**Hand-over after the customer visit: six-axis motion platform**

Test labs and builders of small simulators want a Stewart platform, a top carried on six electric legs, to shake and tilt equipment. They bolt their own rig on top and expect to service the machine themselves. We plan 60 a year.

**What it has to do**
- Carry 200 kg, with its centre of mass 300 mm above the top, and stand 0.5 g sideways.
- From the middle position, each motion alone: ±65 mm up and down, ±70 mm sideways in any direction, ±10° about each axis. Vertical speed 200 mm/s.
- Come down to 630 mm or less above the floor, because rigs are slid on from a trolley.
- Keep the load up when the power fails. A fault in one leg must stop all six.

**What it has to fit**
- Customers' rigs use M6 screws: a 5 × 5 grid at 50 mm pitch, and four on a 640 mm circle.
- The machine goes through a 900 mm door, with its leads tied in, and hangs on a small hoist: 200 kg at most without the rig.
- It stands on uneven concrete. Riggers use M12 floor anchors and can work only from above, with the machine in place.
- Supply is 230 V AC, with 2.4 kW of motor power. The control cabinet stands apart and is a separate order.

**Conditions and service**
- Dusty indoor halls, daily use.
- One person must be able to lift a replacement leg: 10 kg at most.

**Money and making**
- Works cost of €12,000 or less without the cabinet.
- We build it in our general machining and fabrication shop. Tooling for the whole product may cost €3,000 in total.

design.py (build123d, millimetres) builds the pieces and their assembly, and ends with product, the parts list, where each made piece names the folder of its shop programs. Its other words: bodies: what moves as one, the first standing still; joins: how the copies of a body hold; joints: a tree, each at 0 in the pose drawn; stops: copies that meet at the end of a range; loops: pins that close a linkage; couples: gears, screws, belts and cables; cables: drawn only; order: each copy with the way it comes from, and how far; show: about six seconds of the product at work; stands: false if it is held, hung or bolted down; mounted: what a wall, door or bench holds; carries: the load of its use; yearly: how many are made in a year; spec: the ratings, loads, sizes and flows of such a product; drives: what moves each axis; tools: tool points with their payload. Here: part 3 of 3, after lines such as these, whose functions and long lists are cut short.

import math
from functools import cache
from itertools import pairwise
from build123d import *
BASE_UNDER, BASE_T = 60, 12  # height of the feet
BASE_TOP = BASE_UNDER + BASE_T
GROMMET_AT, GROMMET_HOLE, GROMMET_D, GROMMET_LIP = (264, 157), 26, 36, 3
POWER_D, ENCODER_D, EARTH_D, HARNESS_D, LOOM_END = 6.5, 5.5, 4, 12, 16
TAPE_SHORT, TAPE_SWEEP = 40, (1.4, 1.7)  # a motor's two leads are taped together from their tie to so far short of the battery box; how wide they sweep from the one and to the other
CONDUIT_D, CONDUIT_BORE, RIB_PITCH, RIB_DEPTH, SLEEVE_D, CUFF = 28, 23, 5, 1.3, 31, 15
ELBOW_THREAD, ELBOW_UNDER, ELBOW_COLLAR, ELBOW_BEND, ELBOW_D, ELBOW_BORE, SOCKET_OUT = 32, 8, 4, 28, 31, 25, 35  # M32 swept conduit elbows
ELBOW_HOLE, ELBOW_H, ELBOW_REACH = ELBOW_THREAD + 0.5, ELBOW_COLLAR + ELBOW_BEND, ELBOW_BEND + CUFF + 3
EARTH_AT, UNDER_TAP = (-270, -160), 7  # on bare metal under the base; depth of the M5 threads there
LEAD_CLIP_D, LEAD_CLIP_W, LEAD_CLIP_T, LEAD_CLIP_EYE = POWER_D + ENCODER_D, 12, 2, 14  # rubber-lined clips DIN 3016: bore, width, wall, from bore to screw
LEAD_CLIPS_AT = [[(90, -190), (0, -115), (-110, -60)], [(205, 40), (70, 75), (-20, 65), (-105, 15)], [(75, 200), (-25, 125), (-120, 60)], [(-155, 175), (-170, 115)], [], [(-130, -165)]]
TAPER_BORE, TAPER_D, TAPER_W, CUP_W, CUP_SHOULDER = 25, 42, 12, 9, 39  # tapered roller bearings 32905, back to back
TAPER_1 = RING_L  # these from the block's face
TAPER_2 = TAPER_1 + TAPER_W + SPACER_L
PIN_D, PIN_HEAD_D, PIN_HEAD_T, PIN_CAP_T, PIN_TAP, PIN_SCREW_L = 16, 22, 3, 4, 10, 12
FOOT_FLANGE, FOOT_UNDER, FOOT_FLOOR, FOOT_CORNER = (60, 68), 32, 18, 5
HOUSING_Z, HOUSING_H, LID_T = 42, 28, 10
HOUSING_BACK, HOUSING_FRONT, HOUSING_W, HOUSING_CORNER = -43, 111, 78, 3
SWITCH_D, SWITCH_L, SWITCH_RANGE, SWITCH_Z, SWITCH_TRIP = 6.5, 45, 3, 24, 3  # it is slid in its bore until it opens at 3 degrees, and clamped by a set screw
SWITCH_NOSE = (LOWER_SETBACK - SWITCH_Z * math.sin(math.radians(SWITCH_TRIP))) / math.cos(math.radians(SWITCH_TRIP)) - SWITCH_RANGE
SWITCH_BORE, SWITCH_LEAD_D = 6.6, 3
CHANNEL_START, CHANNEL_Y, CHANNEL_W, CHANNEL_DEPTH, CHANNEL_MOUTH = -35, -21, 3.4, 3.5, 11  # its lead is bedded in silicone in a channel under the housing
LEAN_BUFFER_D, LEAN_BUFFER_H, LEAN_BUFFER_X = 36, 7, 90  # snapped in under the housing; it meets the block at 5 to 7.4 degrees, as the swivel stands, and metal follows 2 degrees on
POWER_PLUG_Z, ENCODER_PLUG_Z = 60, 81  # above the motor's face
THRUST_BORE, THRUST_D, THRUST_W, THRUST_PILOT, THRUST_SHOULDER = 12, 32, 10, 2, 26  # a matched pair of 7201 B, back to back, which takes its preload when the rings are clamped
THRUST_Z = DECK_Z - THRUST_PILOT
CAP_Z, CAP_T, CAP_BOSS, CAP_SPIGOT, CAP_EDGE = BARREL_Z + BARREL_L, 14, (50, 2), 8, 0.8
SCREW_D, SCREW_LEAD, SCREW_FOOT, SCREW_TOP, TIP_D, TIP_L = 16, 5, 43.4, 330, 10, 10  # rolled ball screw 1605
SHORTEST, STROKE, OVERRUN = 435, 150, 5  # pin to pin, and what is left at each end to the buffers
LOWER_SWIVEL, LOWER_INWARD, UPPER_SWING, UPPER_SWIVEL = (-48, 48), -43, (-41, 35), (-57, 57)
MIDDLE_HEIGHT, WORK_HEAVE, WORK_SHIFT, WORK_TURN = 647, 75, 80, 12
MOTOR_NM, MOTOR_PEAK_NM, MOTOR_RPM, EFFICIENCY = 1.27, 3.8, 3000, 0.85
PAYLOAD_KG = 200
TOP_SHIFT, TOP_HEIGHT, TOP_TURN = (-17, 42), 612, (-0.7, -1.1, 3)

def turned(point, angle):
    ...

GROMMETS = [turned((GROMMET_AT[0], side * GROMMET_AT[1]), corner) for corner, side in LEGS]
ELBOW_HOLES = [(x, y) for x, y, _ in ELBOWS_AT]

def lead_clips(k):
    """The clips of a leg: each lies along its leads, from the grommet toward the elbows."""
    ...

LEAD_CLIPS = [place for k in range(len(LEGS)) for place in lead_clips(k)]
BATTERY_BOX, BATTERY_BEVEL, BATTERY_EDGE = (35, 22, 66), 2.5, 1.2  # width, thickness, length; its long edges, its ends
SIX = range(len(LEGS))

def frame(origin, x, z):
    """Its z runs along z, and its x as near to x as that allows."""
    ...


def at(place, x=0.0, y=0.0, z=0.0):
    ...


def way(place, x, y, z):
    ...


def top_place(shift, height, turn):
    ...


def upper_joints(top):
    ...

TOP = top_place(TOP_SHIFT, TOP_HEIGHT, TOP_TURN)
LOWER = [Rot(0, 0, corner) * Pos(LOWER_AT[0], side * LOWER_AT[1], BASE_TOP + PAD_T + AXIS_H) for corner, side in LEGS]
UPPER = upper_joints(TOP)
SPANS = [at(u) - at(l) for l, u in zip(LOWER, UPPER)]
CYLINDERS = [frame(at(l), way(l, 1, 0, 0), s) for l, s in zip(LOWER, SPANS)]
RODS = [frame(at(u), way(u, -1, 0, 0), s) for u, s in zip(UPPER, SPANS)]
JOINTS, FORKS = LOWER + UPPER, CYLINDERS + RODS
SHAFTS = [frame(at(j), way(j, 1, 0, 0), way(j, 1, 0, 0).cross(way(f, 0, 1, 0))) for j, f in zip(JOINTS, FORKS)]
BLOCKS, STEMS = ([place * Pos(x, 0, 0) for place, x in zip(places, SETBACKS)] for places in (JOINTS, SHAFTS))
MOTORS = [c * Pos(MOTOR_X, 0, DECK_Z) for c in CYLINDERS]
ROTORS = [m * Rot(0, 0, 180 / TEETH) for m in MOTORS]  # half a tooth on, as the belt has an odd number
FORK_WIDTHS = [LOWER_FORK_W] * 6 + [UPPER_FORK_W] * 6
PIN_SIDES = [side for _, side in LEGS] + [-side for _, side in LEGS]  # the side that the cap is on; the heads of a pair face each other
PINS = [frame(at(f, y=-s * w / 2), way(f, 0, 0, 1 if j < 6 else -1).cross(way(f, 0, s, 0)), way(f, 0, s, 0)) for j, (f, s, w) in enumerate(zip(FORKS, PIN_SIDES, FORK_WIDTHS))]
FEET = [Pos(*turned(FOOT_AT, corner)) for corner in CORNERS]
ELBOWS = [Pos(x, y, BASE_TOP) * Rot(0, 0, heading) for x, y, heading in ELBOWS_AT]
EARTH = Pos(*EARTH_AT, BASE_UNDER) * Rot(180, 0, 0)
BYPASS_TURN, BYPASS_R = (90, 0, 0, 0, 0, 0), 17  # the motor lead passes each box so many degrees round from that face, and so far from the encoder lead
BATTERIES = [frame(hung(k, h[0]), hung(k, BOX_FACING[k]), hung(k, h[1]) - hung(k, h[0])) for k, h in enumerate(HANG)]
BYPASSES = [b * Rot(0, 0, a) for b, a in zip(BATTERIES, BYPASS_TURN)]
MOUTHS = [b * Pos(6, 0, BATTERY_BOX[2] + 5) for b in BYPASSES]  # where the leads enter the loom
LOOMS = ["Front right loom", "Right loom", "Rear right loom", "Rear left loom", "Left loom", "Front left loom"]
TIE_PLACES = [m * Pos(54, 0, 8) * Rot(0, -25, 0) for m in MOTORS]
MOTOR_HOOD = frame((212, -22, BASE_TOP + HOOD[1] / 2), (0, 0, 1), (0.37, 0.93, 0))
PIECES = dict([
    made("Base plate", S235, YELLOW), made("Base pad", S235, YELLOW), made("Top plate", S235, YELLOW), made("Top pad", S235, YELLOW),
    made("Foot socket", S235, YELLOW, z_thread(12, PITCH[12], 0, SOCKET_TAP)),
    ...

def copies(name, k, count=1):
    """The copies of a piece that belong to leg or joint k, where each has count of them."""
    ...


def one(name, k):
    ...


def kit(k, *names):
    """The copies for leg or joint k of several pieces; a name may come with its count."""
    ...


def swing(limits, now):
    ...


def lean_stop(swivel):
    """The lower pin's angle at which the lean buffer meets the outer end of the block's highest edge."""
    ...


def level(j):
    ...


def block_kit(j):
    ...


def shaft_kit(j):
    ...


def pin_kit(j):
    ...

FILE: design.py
# Each battery box hangs free on its lead. From the tie to the grommet a leg's leads are 355 long at least, and no mix of strokes asks more than 270.
BODIES = {"base": ["Base plate-1"], "top": ["Top plate-1", *copies("Top pad", 0, 3), *[c for k in SIX for c in block_kit(k + 6)]]}
# Every screw, set screw, seal ring and rod thread is tightened with medium-strength threadlocker, which no join lists
JOINS = [*[[c, "Base plate-1", "weld"] for c in copies("Base pad", 0, 3) + copies("Foot socket", 0, 3) + copies("Anchor socket", 0, 3)], *[[c, "Top plate-1", "weld"] for c in copies("Top pad", 0, 3)]]  # MAG stitch welds
LINKS, STOPS, LOOPS, COUPLES, DRIVES = [], [], [], [], []
THRUST_N = 2 * math.pi * EFFICIENCY * 1000 / SCREW_LEAD  # for each N m of the motor

for k in SIX:
    n, leg, rod = k + 1, CYLINDERS[k], RODS[k]
    BODIES |= {
        f"lower shaft {n}": shaft_kit(k),
        f"cylinder {n}": pin_kit(k) + kit(k, "Foot fork", ("Foot screw", 4), "Lean switch", "Switch set screw", "Lean buffer", "Belt housing", "Housing lid", ("Lid screw", 6),
                                          "Bearing block", ("Tie screw", 4), ("Thrust bearing outer", 2), "Thrust shim", "Screw seal",
                                          "Rear buffer", ("O-ring", 2), "Barrel", "Grease plug", "Front cap", ("Cap screw", 4), "Rod guide", "Front buffer", "Wiper", "Belt", "Motor", "Encoder",
                                          ("Encoder screw", 4), ("Motor screw", 4), "Nut plate", "Jack screw", "Jack nut", "Power plug", "Encoder plug", ("Plug screw", 4), "Cable tie"),
        f"screw {n}": kit(k, "Ball screw", ("Thrust bearing inner", 2), "Seal sleeve", "Screw key", "Screw pulley", "Belt washer", "Screw locknut", "Tip guide", "Tip clip"),
        f"rotor {n}": kit(k, "Motor rotor", "Motor key", "Motor pulley", "Pulley set screw"),
        f"rod {n}": pin_kit(k + 6) + kit(k, "Ball nut", "Stop plate", ("Nut screw", 6), "Piston", ("Guide strip", 2), "Magnet ring", "Piston set screw", "Rod", "Rod set screw", "Rod fork"),
        f"upper shaft {n}": shaft_kit(k + 6)}
    axis, out = way(leg, 0, 0, 1), SPANS[k].length - SHORTEST
    low, high = (at(j.inverse() * f, z=1) - at(j.inverse() * f) for j, f in ((LOWER[k], leg), (UPPER[k], rod)))
    lean = swing((LOWER_INWARD, lean_stop(math.atan2(low.Y, low.Z))), math.asin(low.X))
    STOPS.append({"joint": f"lower pin {n}", "at": lean[1], "between": kit(k, "Lean buffer", "Joint block")})
    LINKS += [
        {"name": f"lower swivel {n}", "type": "hinge", "on": "base", "moves": f"lower shaft {n}", "at": at(BLOCKS[k], TAPER_2), "axis": way(LOWER[k], 1, 0, 0), "range": swing(LOWER_SWIVEL, math.atan2(-low.Y, low.Z))},
        {"name": f"lower pin {n}", "type": "hinge", "on": f"lower shaft {n}", "moves": f"cylinder {n}", "at": at(leg), "axis": way(leg, 0, 1, 0), "range": lean},
        {"name": f"leg {n}", "type": "turn-slide", "on": f"cylinder {n}", "moves": f"rod {n}", "at": at(leg, z=CAP_Z), "axis": axis, "range": [round(-out, 1), round(STROKE - out, 1)]},
        {"name": f"screw {n}", "type": "hinge", "on": f"cylinder {n}", "moves": f"screw {n}", "at": at(leg, z=THRUST_Z + THRUST_W), "axis": axis},
        {"name": f"motor {n}", "type": "hinge", "on": f"cylinder {n}", "moves": f"rotor {n}", "at": at(MOTORS[k]), "axis": axis},
        {"name": f"upper pin {n}", "type": "hinge", "on": f"rod {n}", "moves": f"upper shaft {n}", "at": at(rod), "axis": way(rod, 0, 1, 0), "range": swing(UPPER_SWING, math.asin(high.X))}]
    swivel = way(UPPER[k], 1, 0, 0)
    if k == 0:
        LINKS.append({"name": "upper swivel 1", "type": "hinge", "on": "upper shaft 1", "moves": "top", "at": at(BLOCKS[k + 6], TAPER_2), "axis": swivel, "range": swing(UPPER_SWIVEL, math.atan2(-high.Y, -high.Z))})
    else:  # the other five upper swivels are like hinges with the same swing, given as a loop at each bearing
        LOOPS += [{"between": [f"upper shaft {n}", "top"], "at": at(BLOCKS[k + 6], x + TAPER_W / 2), "axis": swivel} for x in (TAPER_1, TAPER_2)]
    # The rod's own turn also moves the nut, 5 mm a turn; the controller allows for it and the couple leaves it out
    COUPLES += [{"follows": f"screw {n}", "drive": f"leg {n}.slide", "ratio": -360 / SCREW_LEAD, "between": kit(k, "Ball screw", "Ball nut"), "unit": True},
                {"follows": f"motor {n}", "drive": f"screw {n}", "between": kit(k, "Motor pulley", "Screw pulley"), "belt": one("Belt", k)}]
    DRIVES.append({"joint": f"leg {n}.slide", "by": kit(k, "Motor", "Motor rotor"), "rated": round(MOTOR_NM * THRUST_N), "peak": round(MOTOR_PEAK_NM * THRUST_N),
                   "speed": MOTOR_RPM / 60 * SCREW_LEAD, "brake": True})
    JOINS += [[one(a, k), one(b, k), how] for a, b, how in (
        ("Rod guide", "Front cap", "press"), ("Wiper", "Front cap", "press"), ("Front buffer", "Front cap", "snap"), ("Rear buffer", "Bearing block", "snap"), ("Screw seal", "Bearing block", "press"),
        ("Lean buffer", "Belt housing", "snap"), ("Tip clip", "Ball screw", "snap"), ("Magnet ring", "Piston", "glue"))]
    JOINS += [[one(LOOMS[k], 0), one("Grommet", k), "press"], [one("Grommet", k), "Base plate-1", "press"],
              [one(LOOMS[k], 0), one("Battery box", k), "press"]]  # the box's halves snap shut on the lead
for j in range(len(JOINTS)):
    JOINS += [[one("Swivel seal", j), one("Seal ring", j), "press"], [one("Keeper dowel", j), one(("Foot fork", "Rod fork")[j // 6], j % 6), "press"],
              *[[c, one(f"{level(j)} shaft", j % 6), "press"] for c in copies(f"{level(j)} bush", j % 6, 2)],
              *[[c, (one("Base pad", j // 2), one("Top pad", (j - 1) % 6 // 2))[j // 6], "press"] for c in copies("Dowel", j, 2)]]
JOINS += [["Conduit-1", "Conduit elbow-1", "snap"], ["Motor hood-1", "Conduit-1", "snap"], ["Encoder conduit-1", "Conduit elbow-2", "snap"]]


def cable(d, *stations):
    return {"d": d, "finish": "black rubber", "through": [[body, point, Vector(heading).normalized()] for body, point, heading in stations]}


def station(body, place, point, heading):
    return body, at(place, *point), way(place, *heading)


LEAD_RING, LEAD_BEND = 7.5, 22  # the six leads stand in a ring in their elbow
LEAD_LEVELS, LEAD_DROP = (30, 22), 60  # from the last clip the encoder leads drop first, and pass under the motor leads


def through_elbow(d, elbow, x, y, start):
    """Up an elbow, so far off its middle, and on to the conduit's end."""
    r = ELBOW_BEND - x
    return cable(d, *start, station("base", elbow, (x, y, -BASE_T - ELBOW_UNDER), (0, 0, 1)),
                 *[station("base", elbow, (ELBOW_BEND - r * math.cos(a), y, ELBOW_COLLAR + r * math.sin(a)), (math.sin(a), 0, math.cos(a))) for a in (0, math.pi / 4, math.pi / 2)],
                 station("base", elbow, (ELBOW_REACH - CUFF, y, ELBOW_COLLAR + r), (1, 0, 0)))


def under_base(k, kind):
    """A leg's motor lead (0) or encoder lead (1), unbroken from the foot of its loom, through its clips, into its conduit."""
    elbow, d, z, down = ELBOWS[kind], (POWER_D, ENCODER_D)[kind], LEAD_LEVELS[kind], Vector(0, 0, -1)
    bearings = [math.atan2(*reversed(tuple(at(elbow.inverse() * Pos(*[g, *clips][-1])))[:2])) for g, clips in zip(GROMMETS, LEAD_CLIPS_AT)]
    ranks = sorted(SIX, key=lambda i: bearings[i])
    x, y = turned((LEAD_RING, 0), math.degrees(bearings[ranks[2]]) + 60 * (ranks.index(k) - 2))
    hole, rise, below = Vector(*GROMMETS[k]), Vector(*tuple(at(elbow, x, y))[:2]), kind * POWER_D + d / 2
    clips = [Vector(*p) for p in LEAD_CLIPS_AT[k]]
    first, last = ([*clips, Vector(*ELBOW_HOLES[0])][0] - hole).normalized(), (rise - [hole, *clips][-1]).normalized()
    foot = hole + first * (LEAD_CLIP_D / 2 - below)
    if clips:
        bend, reach = LEAD_BEND + below - POWER_D / 2, BASE_UNDER - ELBOW_UNDER - z
        run = [("base", foot + first * bend - down * (BASE_UNDER - GROMMET_LIP - bend), first),
               *[station("base", clip, (s * LEAD_CLIP_W / 2, 0, LEAD_CLIP_T + below), (1, 0, 0)) for clip in lead_clips(k) for s in (-1, 1)],
               *[("base", clips[-1] + last * LEAD_DROP - down * z, last)] * kind]
    else:
        z, reach = LEAD_LEVELS[0], min(LEAD_BEND, (rise - foot).length / 2 - 1)
        last = (rise - foot).normalized()
        run = [("base", foot - down * (z + reach), down), ("base", foot + last * reach - down * z, last)]
    return through_elbow(d, elbow, x, y, [("base", foot - down * (BASE_UNDER - GROMMET_LIP), down), *run, ("base", rise - last * reach - down * z, last)])


def switch_lead(k, parting):
    """From the lean switch, round the fork's flange, along the channel under the housing, up to the tie, and with the motor lead into the loom."""
    leg, place, tail, z = f"cylinder {k + 1}", CYLINDERS[k], SWITCH_NOSE - SWITCH_L, HOUSING_Z + CHANNEL_DEPTH / 2
    turn, across, tie = 3 - FOOT_FLANGE[0] / 2, Vector(0, CHANNEL_Y, z - SWITCH_Z), TIE_PLACES[k]
    return cable(SWITCH_LEAD_D, *[station(leg, place, (x, 0, SWITCH_Z), (-1, 0, 0)) for x in (tail, turn)],
                 station(leg, place, (turn - across.length / 2, CHANNEL_Y / 2, (SWITCH_Z + z) / 2), across),
                 *[station(leg, place, (x, CHANNEL_Y, z), (1, 0, 0)) for x in (turn, LEAN_BUFFER_X, HOUSING_FRONT - 2)],
                 station(leg, place, (HOUSING_FRONT + 6, CHANNEL_Y, z + 10), (0, 0, 1)), station(leg, tie, (-8, CHANNEL_Y + 1, 2), (0.4, 0.1, 1)),
                 station(leg, tie, (-3, CHANNEL_Y / 2 - 1, 11), (0.3, 1, 0)), station(leg, tie, (0, -2, 2), (0, 0, -1)), station("base", parting, (1, -4, 0), (0, 0, 1)),
                 *[station("base", *stop) for stop in bypass(k, -4)])


def bypass(k, y=0):
    """Past the battery box and into the loom."""
    return [(BYPASSES[k], (BYPASS_R, y, 12), (0, 0, 1)), (BYPASSES[k], (BYPASS_R, y, BATTERY_BOX[2] - 14), (0, 0, 1)), (MOUTHS[k], (6, y, 1), (-0.5, 0, 1))]


def harness(k):
    """The leads of a leg as far as the loom, and on from the loom's foot."""
    leg, motor, tie, battery = f"cylinder {k + 1}", MOTORS[k], TIE_PLACES[k], BYPASSES[k]
    hang = Edge.make_spline([at(tie), at(battery, 5, 0, 0)], [way(tie, 0, 0, -1) * TAPE_SWEEP[0], way(battery, 0, 0, 1) * TAPE_SWEEP[1]], scale=False)
    u = 1 - TAPE_SHORT / hang.length
    parting = frame(hang.position_at(u), way(battery, 1, 0, 0), hang.tangent_at(u))
    return [
        cable(POWER_D, station(leg, motor, (36, 0, POWER_PLUG_Z - 11), (0.1, 0, -1)), station(leg, tie, (-3, 0, 0), (0, 0, -1)), station("base", parting, (2.7, 0, 0), (0, 0, 1)),
              *[station("base", *stop) for stop in bypass(k)]),
        cable(ENCODER_D, station(leg, motor, (40, 0, ENCODER_PLUG_Z), (1, 0, -1)), station(leg, motor, (48, 0, POWER_PLUG_Z - 5), (0.1, 0, -1)), station(leg, tie, (3.2, 0, 0), (0, 0, -1)),
              station("base", parting, (-3.2, 0, 0), (0, 0, 1)), station("base", battery, (0, 0, 1), (0, 0, 1))),
        cable(HARNESS_D, *[station(leg, tie, (0, 0, z), (0, 0, -1)) for z in (0, -4)], station("base", parting, (0, 0, 0), (0, 0, 1))),  # tape round the leads
        switch_lead(k, parting), under_base(k, 0), under_base(k, 1)]


# Supply, from the control cabinet. Every lead is screened and runs whole from the in-line connector in its loom to its plug; motors and encoders share no conduit or plug.
#   motors    six servo drives on 230 V AC, each U V W PE at 2.8 A, 8.4 A peak: four cores of 0.5 mm2 in the leg's power lead, 24 poles of the motor hood
#   brakes    24 V DC, 0.3 A each, from the brake output of that leg's drive: two separately insulated cores in the same lead, 12 poles of the motor hood
#   encoders  5 V DC, 0.1 A each, and serial data, from that leg's drive: the encoder lead, through its 3.6 V battery box; four cores, 24 poles of the round plug, the screens on its shell
#   switches  24 V DC, 10 mA each: a lean switch's lead plugs in inside its leg's loom and goes on as three more cores of the encoder lead; two common poles and six signals in the round plug
#   earth     from the motor hood, which also bonds the motor leads' screens, to the lug under the base
#   The six motor leads and the earth fill half of their conduit's bore, the six encoder leads a third of theirs.
#   Each drive has its breaker and trips on overload. The six alarm contacts, and a relay that each lean switch holds closed, lie in series with the emergency stop on the cabinet:
#   any of them, or a broken switch lead, halts all six drives together, takes the torque off and shorts the windings, and the brakes fall in.
#   From full speed a leg runs on 4 mm, which leans a lower pin 0.8 degrees past its switch, and 2.3 if all six push that way. A key on the cabinet lets it creep back at a third of peak torque.
#   After a lost count all six legs are homed together, at low torque, on their rear buffers.
TO_EARTH = (at(ELBOWS[0]) - Vector(*EARTH_AT, BASE_TOP)).normalized()
CABLES = [*[c for k in SIX for c in harness(k)],
          through_elbow(EARTH_D, ELBOWS[0], 0, 0, [("base", at(EARTH, z=2) + TO_EARTH * 4.5, TO_EARTH + Vector(0, 0, -0.5)), ("base", at(ELBOWS[0], z=-BASE_T - ELBOW_UNDER - 16) - TO_EARTH * 16, TO_EARTH)])]


def put(names, place=Pos(), heading=(0, 0, 1), travel=40):
    return {"put": [names] if isinstance(names, str) else names, "from": way(place, *heading), "travel": travel}


def group(name, steps, *move):
    return [{"group": name, "steps": steps}, put("@" + name, *move)]


UP, DOWN, OUT, IN, LEFT, RIGHT = (0, 0, 1), (0, 0, -1), (1, 0, 0), (-1, 0, 0), (0, 1, 0), (0, -1, 0)


def swivel_steps(j):
    shaft, bushes = SHAFTS[j], copies(f"{level(j)} bush", j % 6, 2)
    bearings = list(zip(copies("Swivel bearing cone", j, 2), copies("Swivel bearing cup", j, 2)))
    return [{"put": [one(f"{level(j)} shaft", j % 6)]}, put(bushes[0], shaft, LEFT, 20), put(bushes[1], shaft, RIGHT, 20),
            *group(f"seal {j + 1}", [{"put": [one("Seal ring", j)]}, put(one("Swivel seal", j), shaft, OUT, 15)], shaft, OUT, 85),
            put(list(bearings[0]), shaft, OUT, 65), put(one("Inner spacer", j), shaft, OUT, 50), put(one("Outer spacer", j), shaft, OUT, 50), put(list(bearings[1]), shaft, OUT, 35),
            put(one("Swivel locknut", j), shaft, OUT, 20), put(one("Joint block", j), shaft, OUT, 75)]


def pin_steps(j):
    spare, travel = (10, 140) if level(j) == "Lower" else (1, 90)
    pin = {"put": [f"@pin {j + 1}"], "path": [way(PINS[j], *DOWN) * (FORK_WIDTHS[j] + spare), way(JOINTS[j], *(OUT if level(j) == "Lower" else IN)) * travel]}
    reach = way(JOINTS[j], 0, PIN_SIDES[j], 0) * 130 if level(j) == "Lower" else way(JOINTS[j], *IN) * travel
    return [{"group": f"pin {j + 1}", "steps": [{"put": [one(f"{level(j)} pin", j % 6)]}, put(one("Grease nipple", j), PINS[j], DOWN, 10)]}, pin,
            *[{"put": [one(name, j)], "path": [way(PINS[j], *UP) * out, reach]} for name, out in (("Pin cap", PIN_CAP_T), ("Pin screw", PIN_SCREW_L + 1))]]


def fork_steps(j, name):
    return [{"put": [one(name, j % 6)]}, put(one("Keeper dowel", j), PINS[j], DOWN, 10)]


def cylinder_steps(k):
    n, leg, rod = k + 1, CYLINDERS[k], RODS[k]
    bearings = list(zip(copies("Thrust bearing inner", k, 2), copies("Thrust bearing outer", k, 2)))
    rings = copies("O-ring", k, 2)
    seat = [{"put": [one("Bearing block", k)]}, put(one("Screw seal", k), leg, DOWN, 30), put(one("Rear buffer", k), leg, UP, 15), put(rings[0], leg, UP, 15),
            *group(f"jack {n}", [{"put": [one("Jack screw", k)]}, put(one("Jack nut", k), leg, IN, 20)], leg, OUT, 20)]
    cap = [{"put": [one("Front cap", k)]}, put(one("Rod guide", k), leg, DOWN, 30), put(one("Front buffer", k), leg, DOWN, 15), put(one("Wiper", k), leg, UP, 15), put(rings[1], leg, DOWN, 20)]
    motor = [{"put": kit(k, "Motor", "Motor rotor")}, put(one("Encoder", k), leg, UP, 20), put(copies("Encoder screw", k, 4), leg, UP, 25), put(one("Motor key", k), ROTORS[k], OUT, 10),
             put(one("Motor pulley", k), leg, DOWN, 30), put(one("Pulley set screw", k), ROTORS[k], IN, 20), put(one("Power plug", k), leg, OUT, 15), put(one("Encoder plug", k), leg, OUT, 15),
             put(copies("Plug screw", k, 4), leg, OUT, 20)]
    foot = [*fork_steps(k, "Foot fork"), put(one("Lean switch", k), leg, IN, 65), put(one("Switch set screw", k), leg, LEFT, 25)]
    return [{"put": kit(k, "Ball screw", "Ball nut")}, put(one("Piston", k), leg, UP, 220), put(one("Stop plate", k), leg, DOWN, 170), put(copies("Nut screw", k, 6), leg, DOWN, 30),
            {"put": kit(k, ("Guide strip", 2), "Magnet ring"), "in_place": "wound"}, put(one("Tip guide", k), leg, UP, 20), put(one("Tip clip", k), leg, IN, 20),
            put(one("Rod", k), leg, UP, 190), put(one("Piston set screw", k), rod, OUT, 15),
            put(one("Seal sleeve", k), leg, DOWN, 80), *group(f"seat {n}", seat, leg, DOWN, 90), put(one("Thrust shim", k), leg, DOWN, 60), put(list(bearings[1]), leg, DOWN, 60), put(list(bearings[0]), leg, DOWN, 50),
            put(one("Barrel", k), leg, UP, 360), put(one("Grease plug", k), leg, LEFT, 15), put(one("Housing lid", k), leg, DOWN, 45), put(copies("Tie screw", k, 4), leg, DOWN, 60),
            *group(f"cap {n}", cap, leg, UP, 130), put(copies("Cap screw", k, 4), leg, UP, 30),
            *group(f"fork {n}", fork_steps(k + 6, "Rod fork"), leg, UP, 30), put(one("Rod set screw", k), rod, OUT, 15),
            put(one("Screw key", k), leg, OUT, 10), put(one("Screw pulley", k), leg, DOWN, 40),
            *group(f"motor {n}", motor, leg, UP, 40), put(one("Nut plate", k), leg, DOWN, 35), put(copies("Motor screw", k, 4), leg, UP, 90),
            put(one("Belt", k), leg, DOWN, 30), put(one("Belt washer", k), leg, DOWN, 15), put(one("Screw locknut", k), leg, DOWN, 15),
            put(one("Belt housing", k), leg, DOWN, 35), put(copies("Lid screw", k, 6), leg, UP, 20), put(one("Lean buffer", k), leg, DOWN, 10),
            *group(f"foot fork {n}", foot, leg, DOWN, 15), put(copies("Foot screw", k, 4), leg, DOWN, 25)]


# The base is fitted out on trestles: the conduits' leads are laid in their clips there, and pushed up through the grommets.
BASE_STEPS = [{"put": ["Base plate-1"]}, put(copies("Base pad", 0, 3)), put(copies("Foot socket", 0, 3) + copies("Anchor socket", 0, 3), Pos(), DOWN), put(copies("Anchor jack", 0, 3), Pos(), DOWN, 25),
              *[s for k in range(len(FEET)) for s in group(f"foot {k + 1}", [{"put": [one("Levelling foot", k)]}, put(one("Foot nut", k))], Pos(), DOWN, 25)],
              put(copies("Grommet", 0, 6)), put(copies("Conduit elbow", 0, 2)), put(copies("Elbow nut", 0, 2), Pos(), DOWN, 15), put("Earth lug-1", Pos(), DOWN, 10), put("Earth screw-1", Pos(), DOWN, 15),
              put(copies("Lead clip", 0, len(LEAD_CLIPS)), Pos(), DOWN, 15), put(copies("Clip screw", 0, len(LEAD_CLIPS)), Pos(), DOWN, 15)]
# The top gets its six joints on the bench. It is then set on stands over the legs, which are run in to their buffers; one leg after the other is run out to its knuckle and pinned.
TOP_STEPS = [{"put": ["Top plate-1"]}, put(copies("Top pad", 0, 3), TOP, DOWN), put(copies("Dowel", 1, 12), TOP, DOWN, 15),
             *[s for k in SIX for s in (*group(f"upper swivel {k + 1}", swivel_steps(k + 6), TOP, DOWN, 40), put(copies("Block screw", k + 6, 6), TOP, DOWN, 25))]]
RUN_IN = {c: way(CYLINDERS[k], *DOWN) * (SPANS[k].length - SHORTEST + OVERRUN) for k in SIX for c in BODIES[f"rod {k + 1}"] if c not in pin_kit(k + 6) or c.startswith("Keeper")}
SHORT_LEG = min(SIX, key=lambda k: SPANS[k].length)
ORDER = [*group("base", BASE_STEPS), put(copies("Dowel", 0, 12)),
         *[{"put": [name], "path": [way(elbow, *OUT) * (CUFF + 1), (0, 0, 80)]} for name, elbow in zip(("Conduit-1", "Encoder conduit-1"), ELBOWS)], put("Motor hood-1", MOTOR_HOOD, UP, 20),
         *[s for k in SIX for s in (*group(f"lower swivel {k + 1}", swivel_steps(k)), put(copies("Block screw", k, 6)))],
         *[s for k in SIX for s in (*group(f"leg {k + 1}", cylinder_steps(k), CYLINDERS[k], UP, 40), *pin_steps(k))],
         {"group": "top", "steps": TOP_STEPS}, put("@top", CYLINDERS[SHORT_LEG], UP, 60) | {"aside": RUN_IN},
         *[s for k in SIX for s in pin_steps(k + 6)],
         *[s for k in SIX for s in ({"put": [one(LOOMS[k], 0)], "in_place": "threaded"}, put(one("Battery box", k), BATTERIES[k], DOWN, 12), put(one("Cable tie", k), TIE_PLACES[k], OUT))]]


def move(shift=(0, 0), height=MIDDLE_HEIGHT, turn=(0, 0, 0), seconds=0.8):
    """The six strokes that bring the top to a pose."""
    heads = upper_joints(top_place(shift, height, turn))
    return {"move": {f"leg {k + 1}.slide": round((at(heads[k]) - at(LOWER[k])).length - SPANS[k].length, 1) for k in SIX}, "seconds": seconds}


SHOW = [move(height=MIDDLE_HEIGHT - WORK_HEAVE, seconds=0.5), move(height=MIDDLE_HEIGHT + WORK_HEAVE, seconds=1), move(turn=(WORK_TURN, 0, 0)), move(turn=(0, WORK_TURN, 0), seconds=0.6),
        move(turn=(-WORK_TURN, 0, 0), seconds=0.6), move(turn=(0, 0, WORK_TURN), seconds=0.6), move(shift=(WORK_SHIFT, 0), seconds=0.6), move(shift=(0, -WORK_SHIFT), seconds=0.6), move(TOP_SHIFT, TOP_HEIGHT, TOP_TURN)]

product = {
    "name": "Six-axis Stewart motion platform", "yearly": 60,
    "pieces": PIECES, "bodies": BODIES, "joins": JOINS, "joints": LINKS, "stops": STOPS, "loops": LOOPS, "couples": COUPLES, "drives": DRIVES,
    "tools": [{"on": "Top plate-1", "at": at(TOP), "payload_kg": PAYLOAD_KG}],
    # The payload, 300 mm above the top, asks 470 N of each leg in the middle, 0.9 kN at the edge of the working room, and 2.3 kN there at 0.5 g sideways.
    # Held still that is within the rated 1.36 kN; the 1.8 kN of stroke mixes outside the room, and the 2.3 kN, are within the peak of 4.06 kN.
    # Standing free on its jacks it would tip from 0.21 g, so it is run only with its three anchors clamping it down on them. At 0.5 g an anchor holds 1.2 kN.
    # It is lifted by eye bolts in the three anchor holes and a spreader, not by forks under the base. Anchors and eye bolts are the rigger's; the jacks' key and three thick washers come with the machine.
    "carries": [{"on": ["Top plate-1"], "newtons": round(PAYLOAD_KG * 9.81)}],
    "stands": False, "mounted": copies("Levelling foot", 0, 3) + copies("Anchor jack", 0, 3),
    "cables": CABLES, "order": ORDER, "show": SHOW,
    "spec": {"grams": 165000, "volts": 230, "watts": 2400},
}
